Steel fabricators weld long beams by hand because a fixed robot can't follow the seam. They need a seven-axis arc-welding robot: a six-axis arm carried along a floor track, which welds beams lying on either side of it.

The buyer is an integrator who fits each station to one fabricator's hall. It must come in through ordinary doors, stand on an uneven floor and connect at one place near the track's middle. The integrator adds fence, clamps and programs, and may change the torch or sensor later.

The station works two shifts among spatter, grinding dust and people who clean and refill it. Weld wire must feed evenly wherever the arm stands, and the torch must get between a beam's flanges. An emergency stop must end motion and arc together, and no axis may then sink. It is a mid-priced product: cost matters, but a stopped line costs the user more. Processes and suppliers are open.

| Target or limit | Value |
|---|---|
| Volume | 60 a year |
| Payload | 6 kg, centred up to 150 mm ahead of the tool face and 50 mm off its axis |
| Reach, first arm axis to wrist centre | at least 1.5 m |
| Travel | at least 4.5 m |
| Travel speed | at least 300 mm/s |
| Repeatability, carriage standing | ±0.1 mm |
| Track length | at most 10.5 m |
| Floor strip under the track | at most 1.0 m wide |
| Longest piece to bring in | 5.5 m |
| Mass | at most 2,300 kg |
| Supply | 400 V three-phase, 27 kW |
| Welding | MIG/MAG, 450 A, wire on ISO 544 S 300 spools |
| Tool face | ISO 9409-1-50-4-M6 |
| Floor fixing | M16 anchors |

# The design

**What has to be lifted and moved**

I estimate 36 kg for the lower arm, 24 kg for the elbow with its wire feeder, 13 kg for the forearm, and 3 kg for the wrist, plus the 6 kg payload. Stretched out level, these load J2 with about 580 N m and J3 with about 180 N m. J5 carries 6 kg at 0.26 m and the wrist itself: 17 N m. The loaded carriage comes to about 830 kg.

**Where the welding set rides**

If source and spool stand beside the track, weld current, water and wire must follow the full travel. That adds several metres of conduit, and wire feeds badly through it. On the carriage, the sleeve to the feeder is 2.35 m long and the wire conduit 3.2 m. The price is about 90 kg more to move, or 90 N at 1 m/s². The set rides. Only the hall's six lines run in the drag chain, from one block 1 m from the track's middle.

**Driving the carriage**

| Drive | At 4.5 m and 300 mm/s | Verdict |
|---|---|---|
| Ball screw, 35 mm root | whirls near 260 rpm; even a 40 mm lead needs 450 rpm | out |
| Toothed belt, 50 mm, about 1.5 MN per unit strain | two taut 2.25 m strands give 0.075 mm per 100 N | too soft |
| Rack and pinion | stiffness doesn't depend on travel | chosen |

The rack is module 2, with a 30-tooth pinion behind a 25:1 gearbox. Slots in the drive plate set the backlash.

**Keeping sparks off the rails**

Rails on top of the beams would need covers with a slot facing up. I put them on the beams' outer faces. Cast brackets reach under the covers' hems and up to the deck, so the slots face down. The seats also stand 478 mm apart instead of the beams' 352 mm. All 24 cover places are filled. Without the cover beside the splice on the far side, which weighs 3.5 kg, the rail there would be exposed, and spatter and grinding dust would get into the guide blocks.

The beams are 101.6 × 177.8 × 6.35 mm tube on feet 1 m apart. A block load of 3 kN at mid-span bends one by FL³/48EI = 0.02 mm. The splice is softer, because it lies between two feet: each section's end overhangs by a = 0.5 m, and with the load shared they sink by (F/2)a²(L + a)/3EI = 0.06 mm. The deck is 25.4 mm plate, stiffened by two ribs 139.7 mm deep under it.

**Getting wire through the wrist**

A torch cable outside the arm would catch between flanges. Hollow reducers at J4 and J6 let the 14 mm wire and gas cable run inside. The J6 liner is 15.5 mm wide, so the 16 mm current and water hose can't join it. That hose and the sensor hose run over the forearm, and a spring reel draws their slack back.

**What each axis has**

Motor figures are rated torque × ratio × 0.85. Bearing loads for J2 to J4 assume J1 accelerating at 10 rad/s².

| Axis | Needed, N m | Motor | Reducer | Bearing moment, needed / rated |
|---|---|---|---|---|
| J1 | 850 while accelerating (85 kg m²) | 615; drive peak 1,225 | 490 rated | 710 / 1,760 |
| J2 | 580 | 702 | 784 | 740 / 2,150 |
| J3 | 180 | 257 | 245 | 280 / 780 |
| J4 | 17 | 81 | 76 | 240 / 580 |
| J5 | 17 | 21.8 | 22 | held in both prongs |
| J6 | 3 | 21 | 16 | not worked out |

The track needs about 1 kN to reach speed in 0.3 s, and about 0.7 kN more for the motor's own rotor. The motor gives 6.4 × 25 × 0.85 / 0.03 = 4.5 kN, and the gearbox is rated for 7.7 kN.

Every motor has a brake. At J2 it holds 8 × 129 = 1,032 N m, at J3 3.2 × 126 = 403, at J4 1.5 × 75 = 112, at J5 0.35 × 80 = 28 and at J6 0.6 × 50 = 30, each more than its load, so none sinks.

The lower arm is weakest at its upper cable window, where I is about 1.8 × 10⁶ mm⁴. Even J2's whole peak, 19 × 129 × 0.85 = 2,083 N m, gives about 57 MPa there. The window's edge at most triples that, to 170 MPa; ductile iron yields at 220 MPa or more.

**Materials and processes at 60 a year**

A kilogram at the wrist costs J2 15 N m, so iron stops at the elbow.

| Family | Material | Process and what it asks |
|---|---|---|
| Beams, sleepers, mast, tow arm | mild steel tube | sawn and welded |
| Rail and rack strips | mild steel bar | welded on, then milled in line on each section by an outside gantry mill |
| Covers, skirts, guards | mild steel, mostly 1.9 mm | laser and brake; one blank each where possible |
| Deck, riser | mild steel plate | plasma or laser; arm and bracket seats ground or faced |
| Block brackets, base, turret, lower arm | ductile iron | sand-cast; draft, 3 mm stock on seats |
| Elbow, fork | aluminium A356, T6 | sand-cast, heat-treated outside, milled |
| Wrist body, belt covers, motor plates | aluminium 6061-T6 | milled from stock |
| Tool flange, trunnion, spindle | steel C45 | turned |
| Cable guide in the fork | PA12 | powder-printed; its curved bore can't be drilled |

Tooling for welded or die-cast arm links isn't worth it at this volume. Motors, reducers, rails, rack, chain, welding set and controller are bought.

**Running into the ends**

Two hydraulic buffers, 100 J each, meet the carriage at each end. At 333 mm/s it carries 46 J, and the motor at rated torque adds 4.5 kN × 19 mm = 86 J. At the motor's peak, 19 × 25 × 0.85 / 0.03 = 13.5 kN, that becomes 256 J, more than both buffers take. A fail-safe switch therefore cuts the drives 60 mm earlier. In case it fails, the track drive must also be limited to (200 − 46 − 35) J / 19 mm = 6.3 kN, where 35 J is the rotor's own energy.

J1 to J3 meet polyurethane sleeves on posts 2° beyond their ranges. J1 turns 330°, and its blind sector faces the mast.

**Cables**

The arm's harness rises through J1, runs up inside the lower arm, and is gripped on both sides of its loops at J2 and J3. The J6 lead crosses J5 as a two-turn clock spring and has a plug in the fork, where it parts when the wrist comes out.

**Building and servicing it**

1. Weld, mill and paint each bed section; level, splice and dowel the two.
2. Fit rails, rack, blocks, brackets and covers, then deck and track drive.
3. Bolt on the riser, lay the chain, and fit controller, welding set, mast and spool.
4. Build the arm on the riser, from the base up. The J4 belt goes on with its motor plate slack, before the belt cover.
5. Fit feeder, camera and torch, and zero the axes on their paired marks.

Hatches in the skirts open the greasing ports. The J1 and J2 stop posts have a thread by which they are drawn out after a crash.

**Against the brief**

| Target | Verdict |
|---|---|
| Volume and cost | processes suit 60 a year; not costed |
| Payload | torques met by calculation: J2 580 of 700 N m, J5 17 of 21.8 N m; bearings at J5 and J6 still to be checked |
| Reach | met: 160 + 650 + √(200² + 850²) = 1,683 mm, for 1,500 |
| Travel, speed | met: 5,230 mm between buffers, about 5,100 mm between the limit switch's flags, for 4,500; 333 mm/s at 2,650 motor rpm, for 300 |
| Both sides of the track | met: J1 turns from −174° to 156°, and the sides lie at ±90° |
| Torch between a beam's flanges | to be tested: two hoses lie over the forearm, and the seam camera is 130 mm wide |
| Repeatability | to be tested |
| Track length, floor strip | met: 9,516 of 10,500 mm; 906 of 1,000 mm over the foot covers |
| Longest piece, doors | met: a bed section, 4.8 m long (limit 5.5 m) and 880 × 330 mm across |
| Mass | about 2,000 kg estimated; to be weighed |
| Supply | met, with nothing in hand: 22 kVA welding + 5 kVA motion = 27 kVA, so at most 27 kW |
| Welding, spool | met: 500 A source and torch, S 300 hub; duty cycle at 450 A to be confirmed |
| Tool face, anchors, uneven floor | met, but the tool face's centring recess, 4 mm deep, is to be checked against the standard; each foot has a levelling screw |
| Even wire feed, torch cable bend at J5 | to be tested |
| Two shifts in spatter and dust | open: the rack has no cover, only a guard at the pinion, and needs one or a scraper; life of reducers, belts and cables to be worked out |
| Emergency stop | two channels drop drives, brakes and weld contactor; to be tested |

Weak spots that stay open:
- The outer hoses, not the joints, limit how far J4 and J6 can wind in one job; how far is to be worked out.
- J5 has only 4.8 N m in hand, so a longer tool must be lighter.
- Stops don't keep the arm off the floor or its own carriage; the controller's zones must, and have to be set and tried before release.
- The harness loop at J3 must be set to 535 ±10 mm, or it can catch; the harness needs marks for this, which aren't in the model yet.

design.py (build123d, millimetres) builds the pieces and their assembly, and ends with product, the parts list, where each made piece names the folder of its shop programs. Part 1 of 7:

FILE: design.py
"""Six-axis hollow-wrist arc welding arm on a rack-driven floor track."""

import math
from bisect import bisect
from functools import cache
from itertools import accumulate
from types import SimpleNamespace as Sizes

from build123d import *


# ---- Stock and threads
SHEET, PANEL, WALL, HEAVY_WALL, THIN_PLATE, PLATE = 1.9, 3.04, 4.76, 6.35, 7.94, 9.53
PITCH = {2.5: 0.45, 3: 0.5, 4: 0.7, 5: 0.8, 6: 1, 8: 1.25, 10: 1.5, 12: 1.75, 16: 2}
CLEAR = {2.5: 2.9, 3: 3.4, 4: 4.5, 5: 5.5, 6: 6.6, 8: 9, 10: 11, 12: 13.5, 16: 18}
CAP_HEAD = {2.5: (4.5, 2), 3: (5.5, 2.5), 4: (7, 3), 5: (8.5, 4), 6: (10, 5), 8: (13, 6), 10: (16, 8), 12: (18, 10), 16: (24, 14)}  # ISO 4762: head, key
BUTTON_HEAD = {4: (7.6, 2.2, 2.5), 5: (9.5, 2.75, 3), 6: (10.5, 3.3, 4)}  # ISO 7380: head, height, key
HEXAGON = {6: (10, 4, 5.2), 8: (13, 5.3, 6.8), 10: (16, 6.4, 8.4), 16: (24, 10, 14.8)}  # ISO 4017 and 4032: flats, head, nut
WELD_NUT = {6: (11, 5), 8: (14, 6.5), 10: (17, 8)}  # DIN 929: flats, height
KEYS = {8: (2, 2, 8), 14: (5, 5, 12), 19: (6, 6, 20), 22: (6, 6, 22), 32: (10, 8, 40)}  # DIN 6885, by shaft: width, height, length
FIT, WIDE_FIT = 0.03, 0.06  # come off the spigots: of bored seats, and of the milled ones of the four large reducers
LEAD_IN, SEAL_LEAD_IN = 0.5, 1
EDGE_BREAK, FINE_BREAK = 0.5, 0.3
DOWEL = Sizes(d=10, length=20)  # ISO 2338 m6, half in each piece
OUTPUT_DOWEL = Sizes(d=4, length=10, hole=4.02, slot=5, deep=5.5)  # ISO 2338 h8: slides into the reducer, whose bearing must take no press, and is shut in by the piece that it clocks
SUNK_HEAD = {6: (13.44, 4), 8: (17.92, 5)}  # ISO 10642: head, key

# ---- Bed: two like sections that meet at x = 0
FOOT_PITCH, FOOT_COUNT = 1000, 10
FOOT_PLATE = Sizes(w=256.2, length=200, t=19.05, y=340, jack=45, anchor=85)
FOOT_COVER = Sizes(w=260, back=252, flat=300, front=453, top=140, knee=95, hem=1)
SLEEPER = Sizes(w=152.4, h=50.8, length=660)
BEAM = Sizes(w=101.6, h=177.8, r=9.5, length=4750, y=176)
BEAM_BOTTOM = FOOT_PLATE.t + SLEEPER.h
BEAM_TOP = BEAM_BOTTOM + BEAM.h
BEAM_IN, BEAM_OUT = BEAM.y - BEAM.w / 2, BEAM.y + BEAM.w / 2
TIE = Sizes(w=50.8, top=220, end=40)
SPLICE = Sizes(length=460, h=50.8, z=105, bolts=(70, 200), pad=(170, 12.7))
COVER = Sizes(pitch=780, count=12, gap=2, inner=156, lip=187, outer=310, top=319, shoulder=303, slope=6, inner_hem=256, outer_hem=214, screw_y=240, rows=40)  # the inner hem hangs clear of the rack strip and its weld
SUPPORT = Sizes(w=75, foot=158, leg=196, tip=275, screws=40)
HOOD = Sizes(length=66, inner=143, lip=195, outer=318, top=326, knee=296, hem=80, sill=258)
TRAY = Sizes(pitch=1185, count=8, gap=2, w=182, h=68)  # its walls guide the chain's upper run where that glides on the lower one
GLIDE = Sizes(length=950, w=12.7, h=34.93, y=80.5, gap=3)  # carries the upper run on past the chain's fixed end

# ---- Guides and rack
RAIL = Sizes(length=3440, w=28, h=26, waist=20, pitch=80, sink=12, z=222, start=-2480)  # size 30 profile rail
BLOCK = Sizes(length=97, steel=70, w=60, h=45, gap=6, holes=40, thread=10)
RAIL_STRIP = Sizes(length=1520, w=38.1, t=12, bar=15.88, start=-3040, count=5)  # seat and shoulder are milled in line on each welded section, on a long-bed gantry mill
RAIL_SEAT = BEAM_OUT + RAIL_STRIP.t
STOP = Sizes(length=125, base=20, post=20, h=67, face=10, buffer=54, relief=(27, 4.5), shoulder=(25, 19.05, 12.7))
BUFFER = Sizes(m=20, pitch=1.5, length=75, h=30, stroke=19, rod=6, button=(16, 8), nut=(24, 6))
MODULE = 2
RACK = Sizes(teeth=160, w=24, pitch_line=22, hole=9, sink=7, screws=8, first=-2, count=6)
RACK_LENGTH = RACK.teeth * MODULE * math.pi
RACK_STRIP = Sizes(w=25.4, t=19.05, bar=22.23, shoulder=3)  # milled with the rail strips
RACK_BACK = -BEAM_IN - RACK.w
RACK_Z = BEAM_TOP + RACK_STRIP.t
PINION_TEETH = 30
FLAG = Sizes(length=100, w=50.8, h=31.75, top=246, lead=60)  # on the near beam's inner face, low enough for the pinion's guard to pass

# ---- Drag chain
CHAIN = Sizes(w=172, h=35, band=12, bar=4, pitch=50, y=29, anchor=215, end=115, loop=-4385, radius=128, sag=(-3655, 477), parting=268, tongue=100, bolts=(66, 148))
TIE_COMB = Sizes(teeth=5, pitch=14, length=30, neck=7, head=(11, 5), t=4.5)  # on the chain's moving end bracket; the lines are tied to it before it goes into the tow arm
CHAIN_Z = TIE.top + SHEET + CHAIN.h / 2
SUPPLY = Sizes(x=1000, length=540, h=124, deep=70, drop=25, pitch=90, glands=65, gland=24, ear=4, bolts=(564, 28), plate=700, earth=325)  # on the far beam, between two feet
# The hall's lines: diameter, lane in the chain, and the size of the inlet
HALL = dict(network=Sizes(d=8, lane=60, inlet=26), gas=Sizes(d=10, lane=32, inlet=20), controller=Sizes(d=12, lane=18, inlet=56), source=Sizes(d=16, lane=0, inlet=64), work=Sizes(d=22, lane=-24, inlet=44), air=Sizes(d=8, lane=-60, inlet=24))
LINE_CLAMP = Sizes(x=290, length=30, w=140, h=32, sink=7, bolts=90)  # lower than the glide bars
TRAY_WINDOW = Sizes(x=420, size=(130, 140), r=12, rim=4)  # the lines come up through it; in the other trays it lets dirt out

# ---- Carriage
DECK = Sizes(left=-2176, right=-498, near=-426, far=372, top=350, t=25.4, r=3, seat=0.4, margin=2)  # the seats of riser and brackets are ground
RIB = Sizes(length=1660, t=15.88, h=139.7, y=360, pitch=210, screws=8, port=24)  # behind the skirts
DECK_X = (DECK.left + DECK.right) / 2
BLOCK_PITCH = 750
BRACKET = Sizes(length=110, leg=18, gap=18, post=30, bottom=155, floor=190, tip=262, ledge=6, r=8.5, edge=4, sink=15, grip=11, screws=60)
BRACKET_Y = RAIL_SEAT + BLOCK.h
BRACKET_POST = BRACKET.leg + BRACKET.gap + BRACKET.post / 2
SKIRT = Sizes(seam=-1472, depth=182, gap=2, flange=24, hem=16, inset=11, margin=70, hatch=(15, 108), hatch_holes=(74, 62), port=40)
DRIVE_X = -1607
DRIVE_Y = RACK_BACK + RACK.pitch_line + PINION_TEETH * MODULE / 2
DRIVE_PLATE = Sizes(w=136, length=250, t=12, bolts=(96, 216), slide=4, hole=96)
GEARBOX = Sizes(flange=(128, 170), t=12, bolts=(100, 146), nose=80, nose_length=42, d=100, h=92, shaft=32, reach=90, ratio=25)
GUARD = Sizes(w=108, flange=24, bottom=254, y=-95, length=54, screws=136)
DRIVE_COVER = Sizes(w=150, near=-260, far=111, h=310, foot=24, screws=100)
SWITCH = Sizes(x=-1750, y=-94, d=18, length=90, gap=4, head=21, plug=(12, 12))  # midway between beam and chain tray: no metal within 31 of its axis, or 30 before its face
SWITCH_TUBE = Sizes(m=24, pitch=1.5, length=92, thread=20, throat=15.5, nut=(32, 6))
OIL = Sizes(d=4, hole=12.5, near=(-2130, -250), far=(-1838, 255), rack=(-1715, -128), across=(-110, 30, 170), trunk=300, pitch=270, clips=5)  # the hoses cross the covers' lips on top of the deck
OIL_CLIP = Sizes(d=OIL.d, t=1.2, w=10, legs=2.6, reach=10, m=4)
RISER = Sizes(foot=(310, 420), foot_t=15, bolts=(240, 380), top=(350, 340), top_t=24.5, h=250, low=285, high=215, w=202, side=90)  # foot and top are faced after welding
RISER_WALL = RISER.h - RISER.foot_t - RISER.top_t
TOW = Sizes(end=-3000, w=152.4, h=63.5, y=10, z=519, vents=(332, 453, 574, 695, 816), vent=16, bolts=(40, 80))
CLEANER = Sizes(x=-2918, tube=82.55, length=120, z=539, bolts=80, tilt=23)
PUMP = Sizes(x=8, w=110, deep=84, h=200, bolts=124)
WELDER = Sizes(x=-1220, y=-260, length=470, w=250, cooler=240, band=14, h=672, knee=500, bolts=(516, 96))
CONTROLLER = Sizes(x=-1224, y=120, length=444, w=496, h=244, z=952)
STAND = Sizes(plate=(350, 400), leg=38.1, wall=3, legs=(296, 346), bolts=(200, 250))
CONTACTOR = Sizes(x=-975, y=255, size=(100, 130), h=120, ear=4, screws=(76, 148))
MAST = Sizes(x=-860, y=-270, tube=50.8, h=1750, foot=140, bolts=100, flare=250, jib=430, brace=300, eye=350, cleats=(720, 1100))
BALANCER = Sizes(d=80, w=34, drop=56)
SPOOL = Sizes(x=-580, y=-205, foot=(110, 190), bolts=(50, 160), post=(76.2, 127), post_h=146, upright=38, h=385, axis=208, reach=130, d=300, w=100, wound=230, bore=52, gap=16, wing=(190, 230))
SPOOL_HUB = Sizes(d=50, flange=110, back=10, seat=96, end=130, floor=94, room=36, pin=(9.5, 44.5), nut=(76, 12), pitch=3)  # ISO 544 S 300: bore 50.5 to 53, 100 to 103 wide, pin at 44.5
SPINDLE = Sizes(d=20, play=0.2, flange=44, t=8, length=104, flat=8, flat_from=90, screws=32)
BRAKE_SPRING = Sizes(wire=3, d=25, coils=5, fitted=20, washer=(30, 2.5))  # free length 34: 250 N, which brakes the spool with 2.5 N m

ARM_X, J2_OUT, J2_UP, J3_UP, J4_UP, J5_OUT, FLANGE_OUT = -2012, 160, 405, 650, 200, 850, 110
POSE = Sizes(j1=75, j2=5, j3=-2, j4=-40, j5=30, j6=45)
LIMITS = Sizes(j1=(-174, 156), j2=(-75, 135), j3=(-170, 83), j4=(-180, 180), j5=(-130, 130), j6=(-360, 360))  # J1's 330 degrees are set so that its blind sector covers the mast

# Stops of J1 to J3, two degrees beyond each range; each place is radius and angle about its axis
# J1 and J2: a polyurethane sleeve on a pin that is bonded into a deep socket
MAIN_POST = Sizes(d=30, sunk=36, play=0.04, head=(42, 6), puller=10, sleeve=(30.5, 64, 32), spot=68)
# J3: a sleeve on a shoulder screw, ISO 7379, whose shoulder stands in a bored socket
STOP_POST_D = 16  # shoulder diameter, h8
STOP_POST_L = 40  # shoulder length, +0.25 / 0
STOP_POST_M = 12  # thread, major diameter
STOP_POST_PITCH = 1.75  # thread pitch
STOP_POST_B = 18  # thread length below the shoulder, neck included
STOP_POST_NECK = 9.57  # neck diameter between thread and shoulder
STOP_POST_NECKW = 4  # neck length, without thread
STOP_POST_RELIEF = 2  # grinding relief under the head, where the shoulder doesn't guide
STOP_POST_HEAD = 24  # head diameter
STOP_POST_K = 10  # head height
STOP_POST_HEX = 8  # hexagon socket, across flats
STOP_POST_SOCKET = 6.6  # socket depth
POST_SLEEVE = (17, 50, 25)
POST_SUNK = STOP_POST_L - POST_SLEEVE[2]
OVERRUN = 2
J1_STOP = Sizes(r=195, angle=(sum(LIMITS.j1) + 360) / 2, lug=210, top=176, flare=(204, 140, 34), boss=(58, 104))
J2_STOP = Sizes(r=145, angles=(193, -133), boss=(80, 44))
J3_STOP = Sizes(r=108, lug=(20, 122), boss=(52, 28))
MARK = Sizes(d=2, deep=2)  # a pair of these lines up across each joint at its zero

# AC servo motors with IEC-style square flanges
MOTOR_2000 = Sizes(side=110, t=12, pilot=95, spigot=5, circle=130, m=8, shaft=22, reach=38, end=6, stator=112, brake=38, encoder=28, rotor=62, cord=2)
MOTOR_750 = Sizes(side=80, t=8, pilot=70, spigot=5, circle=90, m=6, shaft=19, reach=32, end=6, stator=80, brake=30, encoder=22, rotor=44, cord=1.5)
MOTOR_400 = Sizes(side=60, t=7, pilot=50, spigot=3, circle=70, m=5, shaft=14, reach=28, end=5, stator=72, brake=30, encoder=23, rotor=33)
MOTOR_100 = Sizes(side=40, t=5, pilot=30, spigot=2.5, circle=46, m=4, shaft=8, reach=22, end=3, stator=58, brake=28, encoder=19, rotor=20)

# Reducers: z = 0 is the flange's face toward the motor, the output looks along +z
J1_GEAR = Sizes(d=222, t=18, circle=204, n=12, m=8, body=182, rear=18, nose=182, out=40, out_d=160, out_circle=125, out_n=8, out_m=10, thread=20, proud=4.5, bore=46, tube=55, ratio=32.54)
J2_GEAR = Sizes(d=189, t=20, circle=174, n=16, m=8, body=160, rear=40, nose=158, out=34, out_d=136, out_circle=104, out_n=12, out_m=10, thread=19, proud=4.5, bore=35, ratio=129)
J3_GEAR = Sizes(d=133, t=14, circle=121, n=12, m=6, body=108, rear=30, nose=108, out=26, out_d=92, out_circle=68, out_n=8, out_m=8, thread=16, proud=4.5, bore=31, ratio=126)
J4_GEAR = Sizes(d=142, t=10, circle=130, n=12, m=5, body=115, rear=30, nose=115, out=24, out_d=92, out_circle=58, out_n=12, out_m=5, thread=10, proud=4.5, bore=42.9, shaft=42, hollow=36, end=36, end_d=47, end_circle=41.5, ratio=50)
J5_GEAR = Sizes(d=78, t=6, circle=70, n=8, m=3, body=50, rear=3, nose=60, out=27, out_d=48, out_circle=30, out_n=6, out_m=4, thread=8, proud=4.5, bore=14.6, ratio=80)
J6_GEAR = Sizes(d=84, t=7, circle=74, n=12, m=3, body=64, rear=28.5, nose=64, out=20, out_d=54, out_circle=40, out_n=12, out_m=3, thread=4.5, proud=4, bore=24.9, shaft=24, hollow=19, end=35.5, end_d=32, end_circle=25.5, ratio=50)
CYCLOIDAL = (J1_GEAR, J2_GEAR, J3_GEAR)
OUTPUT_PILOT = 3  # the depth to which forearm hub and tool flange sit over their reducers' outputs
GEAR_BEARING = Sizes(bore=55, race=63.5, d=72, w=9, land=66, ball=4.8)  # 6811: two carry the J1 centre gear on the cable tube
J1_TEETH = (19, 66)
J1_OFFSET = sum(J1_TEETH) * MODULE / 2
J4_BELT = Sizes(pitch=5, teeth=(24, 36), w=9, t=1.8, under=0.57, centres=94.5)  # HTD 5M, 340 long
J5_BELT = Sizes(pitch=3, teeth=(24, 24), w=9, t=1.3, under=0.38, centres=339)  # HTD 3M, 750 long
CORD = 2.5  # O-rings on the reducers, in the grease baths
FACE_SEAL = Sizes(bore=40, w=3.3, deep=1.9)  # the groove of the O-ring on the outputs of J2 and J3
GREASE_PLUG = Sizes(m=10, pitch=1, length=8, key=5)  # DIN 906
HARNESS = [(12, 13, 0), (12, 13, 180), (9, 13, 120), (8, 13, 60), (6, 13, 300), (5, 13, 240)]  # the cables of J1 to J6: diameter, and radius and angle in the bundle
BUNDLE = 23  # the cables of J3 to J6 in their braided sleeve
HARNESS_SLANT = 60  # of the elbow's holder to the J3 axis, so that the loop trails past the stop post
HARNESS_PLATE = Sizes(x=-24, z=352, d=54, hole=34, drop=64, screws=24)  # on the turret's side, between the loops of J1 and J2

# What holds the lines outside the arm: hinged rings on M8 studs, and a spring reel on an arm behind the elbow, which draws the hoses' bight back by 350
HOLDER = Sizes(m=8, stud=12, stem=(16, 8), wall=8, w=22, boss=28, guide=40)
RETRACTOR = Sizes(tube=25.4, wall=3, length=575, nose=28, droop=13, reel=(80, 34), foot=16, end=24)
BIGHT = Sizes(x=-263, y=75, z=145, r=72)
SLEEVE = Sizes(d=42, lead=24, x=-1607, y=-180, h=110, turn=-22, foot=(36, 110), t=6, screws=84)

# Base: four holes of 18 on a 300 square, in a foot of 340
BASE = Sizes(d=280, seam=145, gap=1.5, foot=340, bolts=300, foot_t=20, spot=36, lobe=72, rear=235, box_w=200, box_h=140, wall=12, under=82, roof=96, well=234, bore=60, clamp=16, window=(160, 90), window_z=70, plate=(186, 124), screws=(172, 108), dowels=256)
BASE_SEAT = BASE.seam - J1_GEAR.out
CLAMP_Z = BASE_SEAT - BASE.clamp - 1
RATING_PLATE = Sizes(size=(58, 66), t=0.5, x=-198, z=56)
SOCKET = Sizes(y=56, d=36, flange=44, nut=43, earth=(56, -36))
BOARD = Sizes(size=(72, 70), t=1.6, holes=(63, 61), holder=(-25, 15), leads=(24, -12), standoff=10)

# Turret: rows are z, x from and to, y from and to, fullness, parting
TURRET_ROWS = [(136, -140, 140, -140, 140, 2, 0), (160, -143, 141, -140, 140, 2, 0), (200, -165, 154, -138, 140, 2.2, 0), (240, -158, 182, -132, 138, (2.3, 2.6), 0),
               (290, -92, 224, -132, 124, (2.6, 3.6), 0), (345, 0, 256, -135, 98, (3.2, 5.5), 0), (513, 52, 268, -135, 70, (4, 6), 0)]
TURRET_ROOM = [(174, -128, 132, -127, 128, 2, 0), (205, -135, 145, -124, 128, 2.2, 0), (236, -130, 166, -108, 126, (2.3, 2.6), 0), (264, -102, 184, -86, 119, (2.5, 3.1), 0), (300, -58, 200, -85, 106, (2.6, 3.6), 0), (340, 10, 190, -84, 84, (3, 4), 0)]
TURRET = Sizes(r=108, face=-97, relief=266, motor_seat=218, gear_room=142, gear_top=194, pinion_room=48, seal=(70, 8), hatch=(-95, -42, 160), pocket=168, sleeve=186, web=20, lug=(30, 235), plugs=(-5, 104, 134))
TURRET_NECK = Sizes(y=(-58, 46), outline=((20, 330), (100, 330), (100, 378), (60, 378, 8)))  # the room reaches up between hatch and barrel; x and z
TURRET_LUG = Sizes(size=(60, 62), root=100, h=62, wall=12)  # cored out from the shell's room
J1_SHELF = Sizes(x=-110, size=(170, 124), boss=68, rib=20)  # the J1 motor's seat stands on a boss round the pinion, and a rib from there to the rear wall
J2_SEAT = TURRET.face + J2_GEAR.t + J2_GEAR.m
J2_MOTOR_SEAT = J2_SEAT + J2_GEAR.rear + 2 + TURRET.web

# Lower arm: rows are z, distance from the arm's middle plane from and to, x from and to, fullness
LOWER_ROWS = [(-103, 42, 180, -103, 103, 2.4), (70, 55, 181, -90, 90, 2.8), (150, 98, 182, -73, 73, 3.4), (300, 114, 180, -57, 57, 3.8),
              (455, 121, 180, -47, 47, 3.8), (535, 110, 177, -52, 52, 3.4), (595, 55, 172, -70, 70, 2.8), (730, 20, 165, -80, 80, 2.4)]
LOWER_ROOM = [(50, 129, 164, -40, 40, 3), (110, 112, 172, -68, 68, 3.2), (160, 109, 174, -62, 62, 3.4), (300, 122, 172, -49, 49, 3.8), (455, 129, 172, -39, 39, 3.8), (535, 119, 169, -43, 43, 3.4), (618, 104, 140, -26, 26, 3)]
LOWER_HUBS = [Sizes(z=0, face=99, floor=123, well=132, cap=158, flat=100, gear=J2_GEAR), Sizes(z=J3_UP, face=72, floor=94, well=92, cap=144, flat=77, gear=J3_GEAR)]
LOWER = Sizes(windows=(200, 490), window=34, grommets=(52, 34), plug=(115, 24), y=148, pilot=4, stud=8, pad=(150, 225, 44))

# Elbow housing: rows as for the turret
ELBOW_ROWS = [(-10, -30, 60, -52, 34, 3, 0), (50, -8, 100, -58, 40, 3.5, 0), (120, 54, 140, -56, 54, 4, 0), (200, 72, 147, -66, 66, 4.5, 0), (250, 72, 144, -50, 50, 4.5, 0), (338, 74, 134, -43, 43, 4.5, 0)]
ELBOW = Sizes(r=80, face=-70, side=46, web=16, pocket=118, floor=7, rear=88, ledge=138, seat=150, boss=148, room=(72, 54), pad=(118, 73), pad_size=(46, 70), pad_screws=(24, 48), dimple=(84, 100, 50), plugs=94, hose_boss=(118, 54, 305), harness_boss=(88, 16))
J3_SEAT = ELBOW.face + J3_GEAR.t + J3_GEAR.m
J3_MOTOR_SEAT = J3_SEAT + J3_GEAR.rear + 2 + ELBOW.web
J4_PLATE = Sizes(t=8, w=84, foot=52, top=136, screws=((36.5, 60), (-36.5, 60), (36.5, 86), (-36.5, 86)), slack=7, take_up=1)
J4_COVER = Sizes(r=58, top=51, screws=((40, 36), (-40, 36), (34, -34), (-34, -34)))
J4_LINER = Sizes(d=31.75, wall=0.9, length=103, lip=1.5, bush=(36, 8))
FEEDER = Sizes(x=305, y=219, z=150, length=220, w=270, taper=80, face=100, h=175, bolts=(130, 100))

# Forearm: rows are x, y from and to, z from and to, fullness
HUB = Sizes(d=104, length=20, recess=68, deep=9, circle=90, n=8)
TUBE = Sizes(d=76, bore=63.5, flange=10, spigot=3, play=0.1)
FORK_ROWS = [(393, -54, 54, -54, 54, 2), (405, -57, 57, -54, 54, 2.1), (430, -79, 79, -55, 55, 3.2), (458, -100, 100, -56, 56, 5), (505, -106, 106, -56, 56, 6), (680, -106, 106, -52, 52, 6), (898, -106, 106, -48, 48, 6)]
FORK_ROOM = [(385, -31, 31, -31, 31, 2), (425, -32, 32, -33, 33, 2.3), (465, -50, 50, -46, 46, 4), (520, -54, 54, -48, 48, 5), (586, -52, 52, -45, 45, 5)]
FORK = Sizes(root=400, side=86, end=48, slot=600, gap=48.5, mouth=62, floor=66, seat=64, round_room=83, lane=54, motor_room=(80, 72), hatch=(48, 68), bearing=(50, 65, 7), press=0.02, play=0.5, hose_boss=(540, -62, 60))
J5_MOTOR_X = J5_OUT - J5_BELT.centres
J5_PLATE = Sizes(size=(74, 66), t=5, screws=(62, 38), slide=2, drop=12)  # the motor lies so far below the J4 axis
# The torch cable's guide leads from the J4 liner over the J5 motor to the fork's mouth; its way is x and z
CABLE_GUIDE = Sizes(d=21, bore=17.5, way=((316, 8), (405, 14), (511, 20), (586, 14)), funnel=(40, 16), collar=4, key=(6, 35), leads=(24, -14), end=(59, 12), flare=30)
SIDE_COVER = Sizes(w=88, t=10, bevel=3, pocket=7, room=54, screws=(200, 72), rear=12)
RETAINER = Sizes(bore=59, d=79, screws=73)
J6_PLUG = Sizes(x=724, d=21, length=64, axis=13, foot=(24, 46), t=3, screws=34)
J6_COIL = Sizes(offset=5, bend=15, boot=9, turns=2, pitch=5.2)  # the J6 lead's clock spring round the J5 axis: radius 33 as drawn, 27 and 38 at the ends of J5's range

# Wrist
WRIST = Sizes(w=90, h=86, r=22, rear=-30, waist=44, seat=78, stator=26, shoulder=58, brake=20, rear_bore=62, cross=38, cross_floor=37, cap_screws=72, trunnion_screws=44)
J6_MOTOR = Sizes(d=60, stack=10, winding=4, winding_d=52, gap_d=43, rotor=41.8, bore=33, brake=15, ring=6)
J6_SHAFT = Sizes(rear=-3.5, cup=38, cup_from=38, cup_to=46, key=13, web=2, ring_screws=26)
TRUNNION = Sizes(length=19, collar=55, collar_t=2, spigot=4, bore=20)
WRIST_CAP = Sizes(d=82, t=4, nose=(22, 20.5), throat=15, mouth=20)  # its bore flares from the liner's end, 15 behind the J5 axis, where the torch cable begins to bend
J6_LINER = Sizes(d=17.462, wall=1, length=120, bush=(20, 5))
FLANGE = Sizes(d=63, circle=50, recess=31.5, deep=4, dowel=6, dowel_depth=7)  # ISO 9409-1-50-4-M6
CAMERA = Sizes(plate=THIN_PLATE, arm=44, out=84, ahead=64, w=130, h=56, deep=54, bolts=24, insulator=4)  # it stands so far ahead that it clears the fork at any J5 and J6
CAMERA_BUSH = Sizes(bore=5.2, d=7, length=10, collar=(12, 2))  # reaches through the bracket into the insulator
CAMERA_CLIP = Sizes(d=18, t=3, w=12, legs=2, reach=19, m=5, x=-12, z=32)
CURRENT_HOSE = Sizes(d=16, r=54, angle=30, hole=22, ear=30)  # its place round the flange, and the ear that grips it
TORCH = Sizes(sensor=(68, 52), nut=(52, 36), thread=36, neck=22, straight=115, radius=70, bend=45, lead=25, nozzle=(25, 80))


# ---------------------------------------------------------------- Sketches and features
UP, DOWN = (Align.CENTER, Align.CENTER, Align.MIN), (Align.CENTER, Align.CENTER, Align.MAX)
CUT = Mode.SUBTRACT
WAYS = {"+X": (1, 0, 0), "-X": (-1, 0, 0), "+Y": (0, 1, 0), "-Y": (0, -1, 0), "+Z": (0, 0, 1), "-Z": (0, 0, -1)}
DRAFT = math.tan(math.radians(1.5))
STOCK = 3  # machining allowance on the castings


def facing(way, x=0, y=0, z=0):
    """A work plane at a point, looking along one of the axes."""
    return Plane((x, y, z), x_dir=(0, 1, 0) if "X" in way else (1, 0, 0), z_dir=WAYS[way]).location


def behind(place):
    """The same plane, seen from its other side."""
    return place * Rot(180, 0, 0)


def spots(place, points):
    return [place * Pos(*p) for p in points]


def ring(place, circle, count, start=None):
    """A bolt circle; it straddles the axes unless a start angle is given."""
    angles = [math.radians((180 / count if start is None else start) + 360 * k / count) for k in range(count)]
    return spots(place, [(circle / 2 * math.cos(a), circle / 2 * math.sin(a)) for a in angles])


def corners(place, size):
    return spots(place, [(i * size[0] / 2, j * size[1] / 2) for i in (-1, 1) for j in (-1, 1)])


def pair(place, apart):
    return spots(place, [(-apart / 2, 0), (apart / 2, 0)])


def row(place, pitch, count):
    return spots(place, [((k - (count - 1) / 2) * pitch, 0) for k in range(count)])


def lifted(places, by):
    return [p * Pos(0, 0, by) for p in places]


def outline(points):
    """A face through corners (x, y), or (x, y, radius) where they are rounded."""
    if sum(a[0] * b[1] - a[1] * b[0] for a, b in zip(points, [*points[1:], points[0]])) < 0:
        points = points[::-1]
    turns = []
    for k, point in enumerate(points):
        here, before, after = (Vector(*p[:2]) for p in (point, points[k - 1], points[(k + 1) % len(points)]))
        a, b = (before - here).normalized(), (after - here).normalized()
        radius, half = point[2] if len(point) > 2 else 0, math.radians(a.get_angle(b)) / 2
        run = radius / math.tan(half)
        turns.append((here + a * run, here + (a + b).normalized() * (radius / math.sin(half) - radius), here + b * run) if radius else (here, None, here))
    edges = []
    for (start, middle, end), following in zip(turns, [*turns[1:], turns[0]]):
        edges += [Edge.make_three_point_arc(start, middle, end)] if middle is not None else []
        edges += [Edge.make_line(end, following[0])] if (following[0] - end).length > 1e-6 else []
    return Face(Wire(edges))


def oblong(size, radius=0):
    return [(i * size[0] / 2, j * size[1] / 2, radius) for i, j in ((-1, -1), (1, -1), (1, 1), (-1, 1))]


def folded(path, t, inside=None):
    """The section of a bent sheet, which lies left of the path. Inside radii are one thickness, rounded up, unless given."""
    points, inside = [Vector(*p) for p in path], inside or math.ceil(t)
    normals = [Vector(0, 0, 1).cross(b - a).normalized() for a, b in zip(points, points[1:])]
    near, far = [], []
    for k, p in enumerate(points):
        a, b = normals[max(k - 1, 0)], normals[min(k, len(normals) - 1)]
        q, turn = p + (a + b) * (t / (1 + a.dot(b))), a.cross(b).Z
        radii = (0, 0) if abs(turn) < 1e-9 else (inside + t, inside) if turn > 0 else (inside, inside + t)
        near.append((p.X, p.Y, radii[0]))
        far.append((q.X, q.Y, radii[1]))
    return near + far[::-1]


def pad(place, points, depth, mode=Mode.ADD, both=False, taper=0):
    """Extrudes an outline from a work plane."""
    extrude(place * outline(points), amount=depth, both=both, taper=taper, mode=mode)


def spin(profile, place=Location(), mode=Mode.ADD):
    """Revolves a profile of (diameter, z) or (diameter, z, radius) about the work plane's normal."""
    revolve(place * (Plane.XZ * outline([(p[0] / 2, *p[1:]) for p in profile])), Axis.Z.located(place), mode=mode)


def boss(places, d, height, mode=Mode.ADD):
    with Locations(*places):
        Cylinder(d / 2, height, align=UP, mode=mode)


def drill(places, d, depth):
    with Locations(*places):
        Cylinder(d / 2, depth, align=DOWN, mode=CUT)


def tap(places, m, depth):
    """Blind threads, with the tap drill three pitches deeper."""
    drill(places, m, depth)
    drill(places, round(m - PITCH[m], 1), depth + 3 * PITCH[m])


def countersink(places, m, depth):
    with Locations(*places):
        CounterSinkHole(CLEAR[m] / 2, SUNK_HEAD[m][0] / 2, depth, counter_sink_angle=90)


def dowel_holes(places, dowel):
    """Blind and reamed, with the drill a little deeper."""
    drill(places, dowel.d, dowel.length / 2)
    drill(places, dowel.d - 0.2, dowel.length / 2 + 1)


def dowel_slot(gear):
    """Lies along the radius, so that the reducer's pin only clocks the piece, and the pilot centres it."""
    return (Pos(gear.out_circle / 2, 0) * SlotOverall(OUTPUT_DOWEL.slot, OUTPUT_DOWEL.hole)).face()


def zero_mark(place):
    boss(lifted([place], -MARK.deep), MARK.d, 3 * MARK.deep, CUT)


def post_holes(places):
    """A stop post's shoulder is sunk, so that its thread isn't bent."""
    drill(places, STOP_POST_D, POST_SUNK)
    tap(lifted(places, -POST_SUNK), STOP_POST_M, STOP_POST_B + 3)


def post_sockets(places):
    for place in places:
        seat(place, MAIN_POST.d, MAIN_POST.sunk)


def polar(place, r, angle):
    """At that radius, and that angle from the plane's y toward its x."""
    return place * Pos(r * math.sin(math.radians(angle)), r * math.cos(math.radians(angle)))


def seat(place, d, depth, lead_in=LEAD_IN):
    """A bore for a spigot or bearing, with its lead-in."""
    spin([(0, 0), (d + 2 * lead_in, 0), (d, -lead_in), (d, -depth), (0, -depth)], place, CUT)


def gland(motor):
    """Diameter and depth of the step round a motor's spigot, in which its flange squeezes an O-ring by a fifth."""
    return motor.pilot + 2.7 * motor.cord, 0.8 * motor.cord


def sealed_seat(place, motor, depth):
    d, deep = gland(motor)
    drill([place], d, deep)
    seat(place * Pos(0, 0, -deep), motor.pilot, depth - deep)


def slots(places, length, d, depth, turn=90):
    for place in places:
        with BuildSketch(place) as slot:
            SlotCenterToCenter(length, d, rotation=turn)
        extrude(slot.sketch, amount=-depth, mode=CUT)


def hull(d0, d1, apart):
    """Two circles and their tangents, the second along +y."""
    lean = math.asin((d0 - d1) / 2 / apart)
    x, y = math.cos(lean) / 2, math.sin(lean) / 2
    a, b, c, d = (d0 * x, d0 * y), (d1 * x, apart + d1 * y), (-d1 * x, apart + d1 * y), (-d0 * x, d0 * y)
    return Face(Wire([Edge.make_line(a, b), Edge.make_three_point_arc(b, (0, apart + d1 / 2), c), Edge.make_line(c, d), Edge.make_three_point_arc(d, (0, -d0 / 2), a)]))


def involute(teeth, backlash=0.15):
    """A spur gear's outline, with a tooth on +x."""
    pitch_r = teeth * MODULE / 2
    base_r, inv = pitch_r * math.cos(math.radians(20)), lambda a: math.tan(a) - a
    half = lambda r: (math.pi * MODULE / 2 - backlash) / (2 * pitch_r) + inv(math.radians(20)) - inv(math.acos(min(base_r / r, 1)))
    at = lambda k, r, side: Vector(r, 0).rotate(Axis.Z, 360 * k / teeth + side * math.degrees(half(r)))
    radii, edges = (pitch_r - 1.25 * MODULE, pitch_r, pitch_r + MODULE), []
    for k in range(teeth):
        rise, fall = [at(k, r, -1) for r in radii], [at(k, r, 1) for r in radii[::-1]]
        edges += [Edge.make_three_point_arc(*rise), Edge.make_line(rise[2], fall[0]), Edge.make_three_point_arc(*fall), Edge.make_line(fall[2], at(k + 1, radii[0], -1))]
    return Face(Wire(edges))


def box_section(w, h, wall, length, place, r=None):
    """A length of rectangular tube from the work plane."""
    r = r or 1.5 * wall
    pad(place, oblong((w, h), r), length)
    pad(place, oblong((w - 2 * wall, h - 2 * wall), r - wall), length, CUT)


def flat_plate(points, t, *holes):
    """A cut plate on z = 0; each set of holes is (places on its top, diameter)."""
    with BuildPart() as plate:
        pad(Location(), points, t)
        for places, d in holes:
            drill(places, d, t)
    return plate.part


def end_faces(part, axis=Axis.Z):
    faces = part.faces().sort_by(axis)
    return [faces[0], faces[-1]]


def lips(part):
    """The two long cut faces of a bent section that lies along X."""
    return [face for face in part.faces().filter_by(GeomType.PLANE) if abs(face.area - SHEET * part.bounding_box().size.X) < 1]


def break_edges(faces, size=EDGE_BREAK):
    chamfer(list({edge: None for face in faces for edge in face.outer_wire().edges()}), size)


def deburred(section):
    """A bent section along X, with its cut edges broken."""
    with BuildPart() as sheet:
        add(section)
        break_edges(end_faces(sheet, Axis.X) + lips(sheet.part), FINE_BREAK)
    return sheet.part


def round_tube(s):
    with BuildPart() as tube:
        spin([(s.d - 2 * s.wall, 0), (s.d, 0), (s.d, s.length), (s.d - 2 * s.wall, s.length)])
    return tube.part


# ---------------------------------------------------------------- Lofted castings
def section(x, y0, y1, z0, z1, n, mid, slope):
    """The outline across X at x: y0 to y1 wide at height mid, z0 to z1 high. n: 2 an ellipse, 3 full, 6 nearly square; (above, below) if they differ. Both halves lean in from mid by slope, the draft."""
    y, half, edges = (y0 + y1) / 2, (y1 - y0) / 2, []
    for high, power in zip((z1 - mid, z0 - mid), n if isinstance(n, tuple) else (n, n)):
        lean = min(slope * abs(high), 0.6 * half)
        turns = [k * math.pi / 400 for k in range(401)]
        rise = [abs(math.sin(t)) ** (2 / power) if 0 < k < 400 else 0 for k, t in enumerate(turns)]
        fine = [Vector(x, y + (half - lean * r) * math.copysign(abs(math.cos(t)) ** (2 / power), math.cos(t)), mid + high * r) for t, r in zip(turns, rise)]
        run = [0, *accumulate((b - a).length for a, b in zip(fine, fine[1:]))]
        spots = [(bisect(run, s := run[-1] * k / 12) - 1, s) for k in range(1, 12)]
        points = [fine[0], *(fine[i] + (fine[i + 1] - fine[i]) * ((s - run[i]) / (run[i + 1] - run[i])) for i, s in spots), fine[-1]]
        ways = [Vector(0, -lean, way * high).normalized() * (run[-1] / 12) for way in (1, -1)]
        edges.append(Edge.make_spline(points, ways, parameters=list(range(13)), scale=False))
    return Wire(edges)


def rounded(s, depth, how):
    """Rows that close the end s over depth: a "dome", a barrel about "y" or "z" (which narrows at its tip, for draft), or "flat" with an edge of that radius."""
    x, y0, y1, z0, z1, n, mid = s
    y, out = (y0 + y1) / 2, []
    for f in (0.12, 0.2, 0.3, 0.4, 0.5, 0.6, 0.7, 0.8, 0.87, 0.93, 0.97, 0.99, 1):
        fy, fz = {"dome": (f, f), "y": (1, f), "z": (f, 1 - (1 - f) ** 4 * 1.3), "flat": (1, 1)}[how]
        edge = abs(depth) * (1 - f) * (how == "flat")
        out.append((x + depth * (1 - math.sqrt(1 - f * f)), y + (y0 - y) * fy + edge, y + (y1 - y) * fy - edge, mid + (z0 - mid) * fz + edge, mid + (z1 - mid) * fz - edge, n, mid))
    return out


def even(rows):
    """Rows at even steps, on curves that pass through the given ones and never overshoot them: a loft through uneven sections bulges."""
    flat = [(*r[:5], *(r[5] if isinstance(r[5], tuple) else (r[5], r[5])), r[6]) for r in rows]
    steps = [math.hypot(b[0] - a[0], max(abs(v - u) for u, v in zip(a[1:5], b[1:5]))) for a, b in zip(flat, flat[1:])]
    rates = [[(v - u) / h for u, v in zip(a, b)] for a, b, h in zip(flat, flat[1:], steps)]
    slopes = [rates[0], *([2 * p * q / (p + q) if p * q > 0 else 0 for p, q in zip(a, b)] for a, b in zip(rates, rates[1:])), rates[-1]]
    out, count = [], min(max(round(sum(steps) / 15), 20), 40)
    for i in range(count):
        s, k = i * sum(steps) / (count - 1), 0
        while k < len(steps) - 1 and s > steps[k]:
            s, k = s - steps[k], k + 1
        t, h = s / steps[k], steps[k]
        r = [(1 + 2 * t) * (1 - t) ** 2 * a + t * (1 - t) ** 2 * h * p + t * t * (3 - 2 * t) * b + t * t * (t - 1) * h * q for a, b, p, q in zip(flat[k], flat[k + 1], slopes[k], slopes[k + 1])]
        out.append((*r[:5], (r[5], r[6]), r[7]))
    return out


def flowing(rows, start=None, end=None, at=Plane.XY):
    """A smooth, drafted solid along X through rows (x, y0, y1, z0, z1, n, mid). start and end, (depth, how), round its ends."""
    rows = [(*r[:6], r[6] if len(r) > 6 else (r[3] + r[4]) / 2) for r in rows]
    if start:
        rows = rounded(rows[0], *start) + rows[1:]
    if end:
        rows = rows[:-1] + rounded(rows[-1], -end[0], end[1])[::-1]
    rows = even(rows)
    near = [(rows[max(k - 1, 0)], rows[min(k + 1, len(rows) - 1)]) for k in range(len(rows))]
    steep = [min(math.hypot(1, max(abs(b[1] - a[1]), abs(b[2] - a[2])) / (b[0] - a[0])), 4) for a, b in near]
    return Solid.make_loft([at * section(*r, DRAFT * s) for r, s in zip(rows, steep)])


UPRIGHT_Y = Plane((0, 0, 0), x_dir=(0, 0, 1), z_dir=(0, 1, 0))  # rows rise along z, and the mould parts across y
UPRIGHT_X = Plane((0, 0, 0), x_dir=(0, 0, 1), z_dir=(1, 0, 0))  # rows rise along z, and the mould parts across x


# ---------------------------------------------------------------- Bed
ALONG = facing("+X")  # sections across the track: y to the right, z up
FOOT_SCREWS = [facing(way, side * FOOT_PLATE.w / 2, 0, FOOT_PLATE.t / 2) for way, side in (("+X", 1), ("-X", -1))]
JACK_AT = Pos(0, FOOT_PLATE.jack, FOOT_PLATE.t)


def make_beam():
    with BuildPart() as beam:
        box_section(BEAM.w, BEAM.h, HEAVY_WALL, BEAM.length, facing("+X", -BEAM.length / 2, 0, BEAM.h / 2), BEAM.r)
    return beam.part


def make_sleeper():
    with BuildPart() as sleeper:
        box_section(SLEEPER.w, SLEEPER.h, HEAVY_WALL, SLEEPER.length, facing("+Y", y=-SLEEPER.length / 2, z=SLEEPER.h / 2))
    return sleeper.part


def make_cross_tie():
    with BuildPart() as tie:
        box_section(TIE.w, TIE.w, WALL, 2 * BEAM_IN, facing("+Y", y=-BEAM_IN, z=-TIE.w / 2))
    return tie.part


def make_foot_plate():
    """One thread for the levelling screw, and two holes for the site's M16 anchors."""
    with BuildPart() as plate:
        pad(Location(), oblong((FOOT_PLATE.w, FOOT_PLATE.length), 10), FOOT_PLATE.t)
        drill([JACK_AT], 16, FOOT_PLATE.t)
        drill(pair(JACK_AT, 2 * FOOT_PLATE.anchor), CLEAR[16], FOOT_PLATE.t)
        tap(FOOT_SCREWS, 6, 12)
    return plate.part


def make_foot_cover():
    """Front, sloped top and two cheeks from one blank; the origin is the foot plate's."""
    s, bend = FOOT_COVER, SHEET + math.ceil(SHEET)
    back, flat, front, half = s.back - FOOT_PLATE.y, s.flat - FOOT_PLATE.y, s.front - FOOT_PLATE.y, s.w / 2
    relief, drop = s.knee - 2 * bend, (s.top - s.knee) / (front - flat)
    with BuildPart() as cover:
        pad(facing("+X", bend - half), folded([(front, s.hem), (front, s.knee), (flat, s.top), (back, s.top)], SHEET), s.w - 2 * bend)
        pad(Pos(0, 0, s.hem), folded([(half, back), (half, front), (-half, front), (-half, back)], SHEET), relief - s.hem)
        for x in (-half, half - SHEET):
            pad(facing("+X", x), [(back, relief), (front - 2 * bend, relief), (front - 2 * bend, s.knee + 2 * bend * drop), (flat, s.top), (back, s.top)], SHEET)
        drill(lifted(FOOT_SCREWS, SHEET), CLEAR[6], SHEET)
    return cover.part


def splice_bolts(place):
    return [p for x in SPLICE.bolts for p in pair(place, 2 * x)]


def splice_dowels(place):
    """Reamed through plate and pads when the sections have been aligned."""
    return pair(place, sum(SPLICE.bolts))


def make_splice_plate():
    return flat_plate(oblong((SPLICE.length, SPLICE.h), 5), PLATE, (splice_bolts(Pos(0, 0, PLATE)), CLEAR[10]), (splice_dowels(Pos(0, 0, PLATE)), DOWEL.d))


def make_splice_pad():
    """Welded to a beam's end, for the splice plate's threads."""
    length, t = SPLICE.pad
    return flat_plate(oblong((length, SPLICE.h)), t, (pair(Pos(0, 0, t), SPLICE.bolts[1] - SPLICE.bolts[0]), 10), ([Pos(0, 0, t)], DOWEL.d))


def make_rail_strip():
    """The rail stands against the shoulder at its -y edge."""
    s, edge = RAIL_STRIP, RAIL_STRIP.w / 2
    with BuildPart() as strip:
        pad(ALONG, [(-edge, 0), (edge, 0), (edge, s.t), (-RAIL.w / 2, s.t), (-RAIL.w / 2, s.bar), (-edge, s.bar)], s.length / 2, both=True)
        drill(row(Pos(0, 0, s.t), RAIL.pitch, s.length // RAIL.pitch), 8, s.t)
    return strip.part


def rack_holes(z):
    return row(Pos(0, RACK.hole, z), RACK_LENGTH / RACK.screws, RACK.screws)


def make_rack_strip():
    """The rack's back lies against the shoulder, at y = 0."""
    s, front = RACK_STRIP, RACK_STRIP.w - RACK_STRIP.shoulder
    with BuildPart() as strip:
        pad(ALONG, [(-s.shoulder, 0), (front, 0), (front, s.t), (0, s.t), (0, s.bar), (-s.shoulder, s.bar)], RACK_LENGTH / 2, both=True)
        drill(rack_holes(s.t), 6, s.t)
    return strip.part


def make_switch_flag():
    return flat_plate(oblong((FLAG.length, FLAG.w)), FLAG.h)


STOP_HOLES = pair(Pos(RAIL.pitch, 0, STOP.base), RAIL.pitch)
STOP_FACE = facing("-X", STOP.face, 0, STOP.buffer)


def make_end_stop():
    """x = 0 is the rail's end; the buffer looks along -x."""
    back = STOP.face + STOP.post
    with BuildPart() as stop:
        pad(facing("-Y", y=RAIL_STRIP.w / 2), [(STOP.face, 0), (STOP.face + STOP.length, 0), (STOP.face + STOP.length, STOP.base), (back, STOP.base), (back, STOP.h), (STOP.face, STOP.h)], RAIL_STRIP.w)
        drill(STOP_HOLES, CLEAR[8], STOP.base)
        drill([STOP_FACE], BUFFER.m, STOP.post)
        for side in (-1, 1):
            pad(ALONG, [(side * y, z) for y, z in ((STOP.relief[0] / 2, 0), (RAIL_STRIP.w, 0), (RAIL_STRIP.w, STOP.relief[1]), (STOP.relief[0] / 2, STOP.relief[1]))], STOP.face + STOP.length, CUT)
    return stop.part


def make_stop_shoulder():
    """Welded to the rail strip behind an end stop, to take its thrust."""
    return flat_plate(oblong(STOP.shoulder[:2]), STOP.shoulder[2])


# ---------------------------------------------------------------- Covers
def slope_z(y):
    """The top of the rail covers' slope."""
    return COVER.shoulder - (y - COVER.lip) * math.tan(math.radians(COVER.slope))


COVER_TOP = Pos(0, COVER.screw_y, slope_z(COVER.screw_y)) * Rot(-COVER.slope, 0, 0)
SUPPORT_SCREWS = corners(COVER_TOP, (SUPPORT.screws, COVER.rows))
COVER_SCREWS = SUPPORT_SCREWS + corners(COVER_TOP, (COVER.pitch - SUPPORT.screws, COVER.rows))


def make_rail_cover():
    c, length = COVER, COVER.pitch - COVER.gap
    path = [(c.outer, c.outer_hem), (c.outer, slope_z(c.outer)), (c.lip, c.shoulder), (c.lip, c.top), (c.inner, c.top), (c.inner, c.inner_hem)]
    with BuildPart() as cover:
        pad(facing("+X", -length / 2), folded(path, SHEET), length)
        drill(COVER_SCREWS, CLEAR[6] + 0.9, SHEET)
    return cover.part


def make_cover_support():
    under = lambda y: (y, slope_z(y) - SHEET / math.cos(math.radians(COVER.slope)))
    with BuildPart() as support:
        pad(facing("+X", -SUPPORT.w / 2), folded([under(SUPPORT.tip), under(SUPPORT.leg), (SUPPORT.leg, BEAM_TOP + HEAVY_WALL), (SUPPORT.foot, BEAM_TOP + HEAVY_WALL)], HEAVY_WALL), SUPPORT.w)
        drill(lifted(SUPPORT_SCREWS, -SHEET), 6, HEAVY_WALL)
    return support.part


HOOD_PATH = [(HOOD.outer, HOOD.hem), (HOOD.outer, HOOD.knee), (HOOD.lip, HOOD.top), (HOOD.inner, HOOD.top), (HOOD.inner, HOOD.sill)]


def make_end_hood():
    with BuildPart() as hood:
        pad(facing("+X", -HOOD.length / 2), folded(HOOD_PATH, PANEL), HOOD.length)
    return hood.part


END_PLATE_HALF = [(HOOD.outer, BEAM_BOTTOM, 4), *[(*p, 6) for p in HOOD_PATH[1:4]], (HOOD.inner, HOOD.sill - 8, 4)]
END_PLATE_OUTLINE = END_PLATE_HALF + [(-y, z, r) for y, z, r in END_PLATE_HALF[::-1]]


def make_end_plate():
    with BuildPart() as plate:
        pad(Location(), END_PLATE_OUTLINE, THIN_PLATE)
        break_edges(end_faces(plate))
    return plate.part


TRAY_LENGTH = TRAY.pitch - TRAY.gap
LINE_CLAMP_HOLES = pair(Rot(0, 0, 90), LINE_CLAMP.bolts)
SUPPLY_HOLES = corners(Location(), SUPPLY.bolts)


def bent_tray():
    half = TRAY.w / 2
    with BuildPart() as tray:
        pad(facing("+X", -TRAY_LENGTH / 2), folded([(-half, TRAY.h), (-half, 0), (half, 0), (half, TRAY.h)], SHEET), TRAY_LENGTH)
        drill(corners(Pos(CHAIN.anchor - CHAIN.end / 2 - TRAY.pitch / 2, 0, SHEET), CHAIN.bolts), CLEAR[6], SHEET)
        drill([Pos(LINE_CLAMP.x - TRAY.pitch / 2, 0, SHEET) * p for p in LINE_CLAMP_HOLES], CLEAR[6], SHEET)
        pad(Pos(TRAY_WINDOW.x - TRAY.pitch / 2, 0), oblong(TRAY_WINDOW.size, TRAY_WINDOW.r), SHEET, CUT)
    return tray.part


def make_chain_tray():
    return deburred(bent_tray())

def make_supply_plate():
    """Welded to the far beam, for the supply block's threads and the bed's earth screw."""
    t = SPLICE.pad[1]
    return flat_plate(oblong((SUPPLY.plate, SPLICE.h)), t, (lifted([*SUPPLY_HOLES, Pos(SUPPLY.earth, 0)], t), 6))


def make_glide_bar():
    return flat_plate(oblong((GLIDE.length, GLIDE.w)), GLIDE.h)


def make_chain_clamp():
    """Flush with the chain's lower run, heads and all."""
    with BuildPart() as clamp:
        pad(Location(), oblong((CHAIN.end, CHAIN.w), 4), WALL)
        countersink(corners(Pos(0, 0, WALL), CHAIN.bolts), 6, WALL)
    return clamp.part


# ---------------------------------------------------------------- Carriage
DECK_UNDER = DECK.top - DECK.t
BRACKET_SEAT = DECK_UNDER + DECK.seat
BRACKET_LEDGE = RAIL.z + BLOCK.w / 2
BRACKETS = [Pos(DECK_X + k * BLOCK_PITCH, 0, 0) * Rot(0, 0, turn) * Pos(0, BRACKET_Y) for turn in (180, 0) for k in (-1, 0, 1)]
BRACKET_TOP = pair(Pos(0, BRACKET_POST, BRACKET_SEAT), BRACKET.screws)
BLOCK_HOLES = corners(facing("+Y", 0, BRACKET.grip, RAIL.z), (BLOCK.holes, BLOCK.holes))
SKIRT_SHORT, SKIRT_LONG = SKIRT.seam - DECK.left, DECK.right - SKIRT.seam
DECK_Y = (DECK.near + DECK.far) / 2
DECK_SIDES = [Pos(DECK_X, DECK_Y, DECK.top) * Rot(0, 0, turn) * Pos(0, DECK.near - DECK_Y) for turn in (0, 180)]
SHORT_SKIRTS = [p * Pos(DECK.left + SKIRT_SHORT / 2 - DECK_X, 0) for p in DECK_SIDES]
LONG_SKIRTS = [p * Pos(DECK.right - SKIRT_LONG / 2 - DECK_X, 0) for p in DECK_SIDES]
SKIRT_HATCH = facing("-Y", SKIRT.hatch[0], -SHEET - SKIRT.gap, -SKIRT.hatch[1])
DRIVE = Pos(DRIVE_X, DRIVE_Y, DECK.top)
DRIVE_BOX = Pos(DRIVE_X, (DRIVE_COVER.near + DRIVE_COVER.far) / 2, DECK.top)
DRIVE_BOX_LENGTH = DRIVE_COVER.far - DRIVE_COVER.near
DRIVE_BOX_SCREWS = (DRIVE_COVER.screws, DRIVE_BOX_LENGTH + DRIVE_COVER.foot + 4)
SLEEVE_AT = Pos(SLEEVE.x, SLEEVE.y, DECK.top + DRIVE_COVER.h) * Rot(0, 0, SLEEVE.turn)
SLEEVE_SCREWS = pair(Rot(0, 0, 90), SLEEVE.screws)
WELDER_AT, STAND_AT, MAST_AT, SPOOL_AT, CONTACTOR_AT = (Pos(s.x, s.y, DECK.top) for s in (WELDER, CONTROLLER, MAST, SPOOL, CONTACTOR))
RISER_AT = Pos(ARM_X, 0, DECK.top - DECK.seat)
RISER_DOWELS = pair(Rot(0, 0, 90), RISER.bolts[1])
RIBS = [Pos(DECK_X, side * RIB.y, DECK_UNDER) for side in (-1, 1)]
RIB_HOLES = row(Location(), RIB.pitch, RIB.screws)
SWITCH_AT, EARTH_AT = Pos(SWITCH.x, SWITCH.y, DECK.top), STAND_AT * Pos(-STAND.plate[0] / 2 - 45, STAND.plate[1] / 2)
OIL_WAYS = [Pos(x, y, DECK.top) for x, y in (OIL.near, OIL.far, OIL.rack)]
OIL_CLIPS = [*(Pos(OIL.far[0], y, DECK.top) for y in OIL.across), *(behind(p) * Rot(0, 0, side * 90) for side in (-1, 1) for p in row(Pos(DECK_X, side * OIL.trunk, DECK_UNDER), OIL.pitch, OIL.clips))]
OIL_CLIP_HOLES = [p * Pos(OIL_CLIP.reach, 0) for p in OIL_CLIPS]
GUARD_AT = Pos(DRIVE_X, GUARD.y, DECK_UNDER)


def skirt_screws(length):
    return row(Pos(0, SKIRT.inset), (length - 2 * SKIRT.margin) / 2, 3)


SKIRT_SCREWS = [p * q for places, length in ((SHORT_SKIRTS, SKIRT_SHORT), (LONG_SKIRTS, SKIRT_LONG)) for p in places for q in skirt_screws(length)]
DECK_SCREWS = [p * q * Pos(0, 0, DECK.t - DECK.seat) for p in BRACKETS for q in BRACKET_TOP]
DECK_ORIGIN = Pos(DECK_X, DECK_Y, DECK_UNDER)
DECK_OUTLINE = oblong((DECK.right - DECK.left, DECK.far - DECK.near), DECK.r)
RIB_SCREWS = [p * q * Pos(0, 0, DECK.t) for p in RIBS for q in RIB_HOLES]
DECK_DOWELS = [DECK_ORIGIN.inverse() * RISER_AT * p for p in RISER_DOWELS]
DECK_SEATS = [(DECK_ORIGIN.inverse() * RISER_AT, (2 * (ARM_X - DECK.left + DECK.margin), RISER.foot[1] + 2 * DECK.margin)),
              *((facing("-Z", 0, side * (BRACKET_Y + BRACKET_POST) - DECK_Y, DECK.seat), (DECK.right - DECK.left + 2 * DECK.margin, BRACKET.post + 2 * DECK.margin)) for side in (-1, 1))]


def make_deck():
    own = lambda places: [DECK_ORIGIN.inverse() * p for p in places]
    holes = [(DECK_SCREWS, CLEAR[10]), (SKIRT_SCREWS, 6), ([DRIVE], DRIVE_PLATE.hole), (corners(DRIVE, DRIVE_PLATE.bolts), 10), (corners(DRIVE_BOX, DRIVE_BOX_SCREWS), 6),
             (corners(RISER_AT, RISER.bolts), 12), (corners(WELDER_AT, WELDER.bolts), 8), (corners(STAND_AT, STAND.bolts), 8), (corners(MAST_AT, (MAST.bolts,) * 2), 10),
             (corners(SPOOL_AT, SPOOL.bolts), 8), ([SWITCH_AT], SWITCH_TUBE.m), (OIL_WAYS, OIL.hole), ([EARTH_AT, *pair(GUARD_AT * Pos(0, 0, DECK.t), GUARD.screws)], 6),
             (corners(CONTACTOR_AT, CONTACTOR.screws), 6)]
    with BuildPart() as deck:
        pad(Location(), DECK_OUTLINE, DECK.t)
        break_edges(end_faces(deck))
        for place, size in DECK_SEATS:
            pad(place, oblong(size), DECK.seat, CUT)
        for places, d in holes:
            drill(own(places), d, DECK.t)
        tap(own(OIL_CLIP_HOLES), OIL_CLIP.m, 10)
        countersink(own(RIB_SCREWS), 8, DECK.t)
        drill(DECK_DOWELS, DOWEL.d, DECK.t)
    return deck.part


def make_deck_rib():
    """Stands on edge under the deck, against the arm's pitching; its ports lie behind the skirts' hatches."""
    hatch = (LONG_SKIRTS[0] * SKIRT_HATCH).position
    with BuildPart() as rib:
        Box(RIB.length, RIB.t, RIB.h, align=DOWN)
        tap(RIB_HOLES, 8, 18)
        drill(pair(facing("+Y", 0, RIB.t / 2, hatch.Z - DECK_UNDER), 2 * (hatch.X - DECK_X)), RIB.port, RIB.t)
    return rib.part


def bracket_skin():
    """As cast, parted across the middle of its length."""
    b, post, top = BRACKET, BRACKET.leg + BRACKET.gap, BRACKET_SEAT + STOCK + 1
    with BuildPart() as skin:
        for side in (-1, 1):
            pad(facing("+X"), [(-b.ledge, b.bottom, b.edge), (post + b.post, b.bottom, b.edge), (post + b.post, top), (post, top), (post, b.floor, b.r), (b.leg, b.floor, b.r), (b.leg, b.tip, b.edge), (-b.ledge, b.tip, b.edge)],
                side * b.length / 2, taper=1.5)
    return skin.part


def make_block_bracket():
    """Reaches from the guide block under the rail cover and up to the deck; y = 0 lies on the block, and its ledge on the block's reference edge."""
    b, post = BRACKET, BRACKET.leg + BRACKET.gap
    with BuildPart() as bracket:
        add(bracket_skin())
        split(bisect_by=Plane.XY.offset(BRACKET_SEAT), keep=Keep.BOTTOM)
        pad(facing("+X"), [(-b.ledge - 1, b.bottom - 1), (0, b.bottom - 1), (0, BRACKET_LEDGE), (-b.ledge - 1, BRACKET_LEDGE)], b.length, CUT, both=True)
        drill(BLOCK_HOLES, CLEAR[8], b.grip)
        boss(BLOCK_HOLES, b.sink, post + b.post, CUT)
        tap(BRACKET_TOP, 10, 20)
    return bracket.part


def skirt(length):
    """Hangs from the deck's edge, which is its x axis."""
    out = -SHEET - SKIRT.gap
    with BuildPart() as sheet:
        pad(facing("+X", 0.5 - length / 2), folded([(SKIRT.flange, SHEET), (out, SHEET), (out, -SKIRT.depth), (SKIRT.hem, -SKIRT.depth)], SHEET), length - 1)
        drill(lifted(skirt_screws(length), SHEET), CLEAR[6] + 0.4, SHEET)
    return sheet.part


def make_short_skirt():
    return deburred(skirt(SKIRT_SHORT))


def ported_skirt():
    with BuildPart() as sheet:
        add(skirt(SKIRT_LONG))
        drill(corners(SKIRT_HATCH, SKIRT.hatch_holes), CLEAR[6], SHEET)
        drill([SKIRT_HATCH], SKIRT.port, SHEET)
    return sheet.part


def make_long_skirt():
    return deburred(ported_skirt())
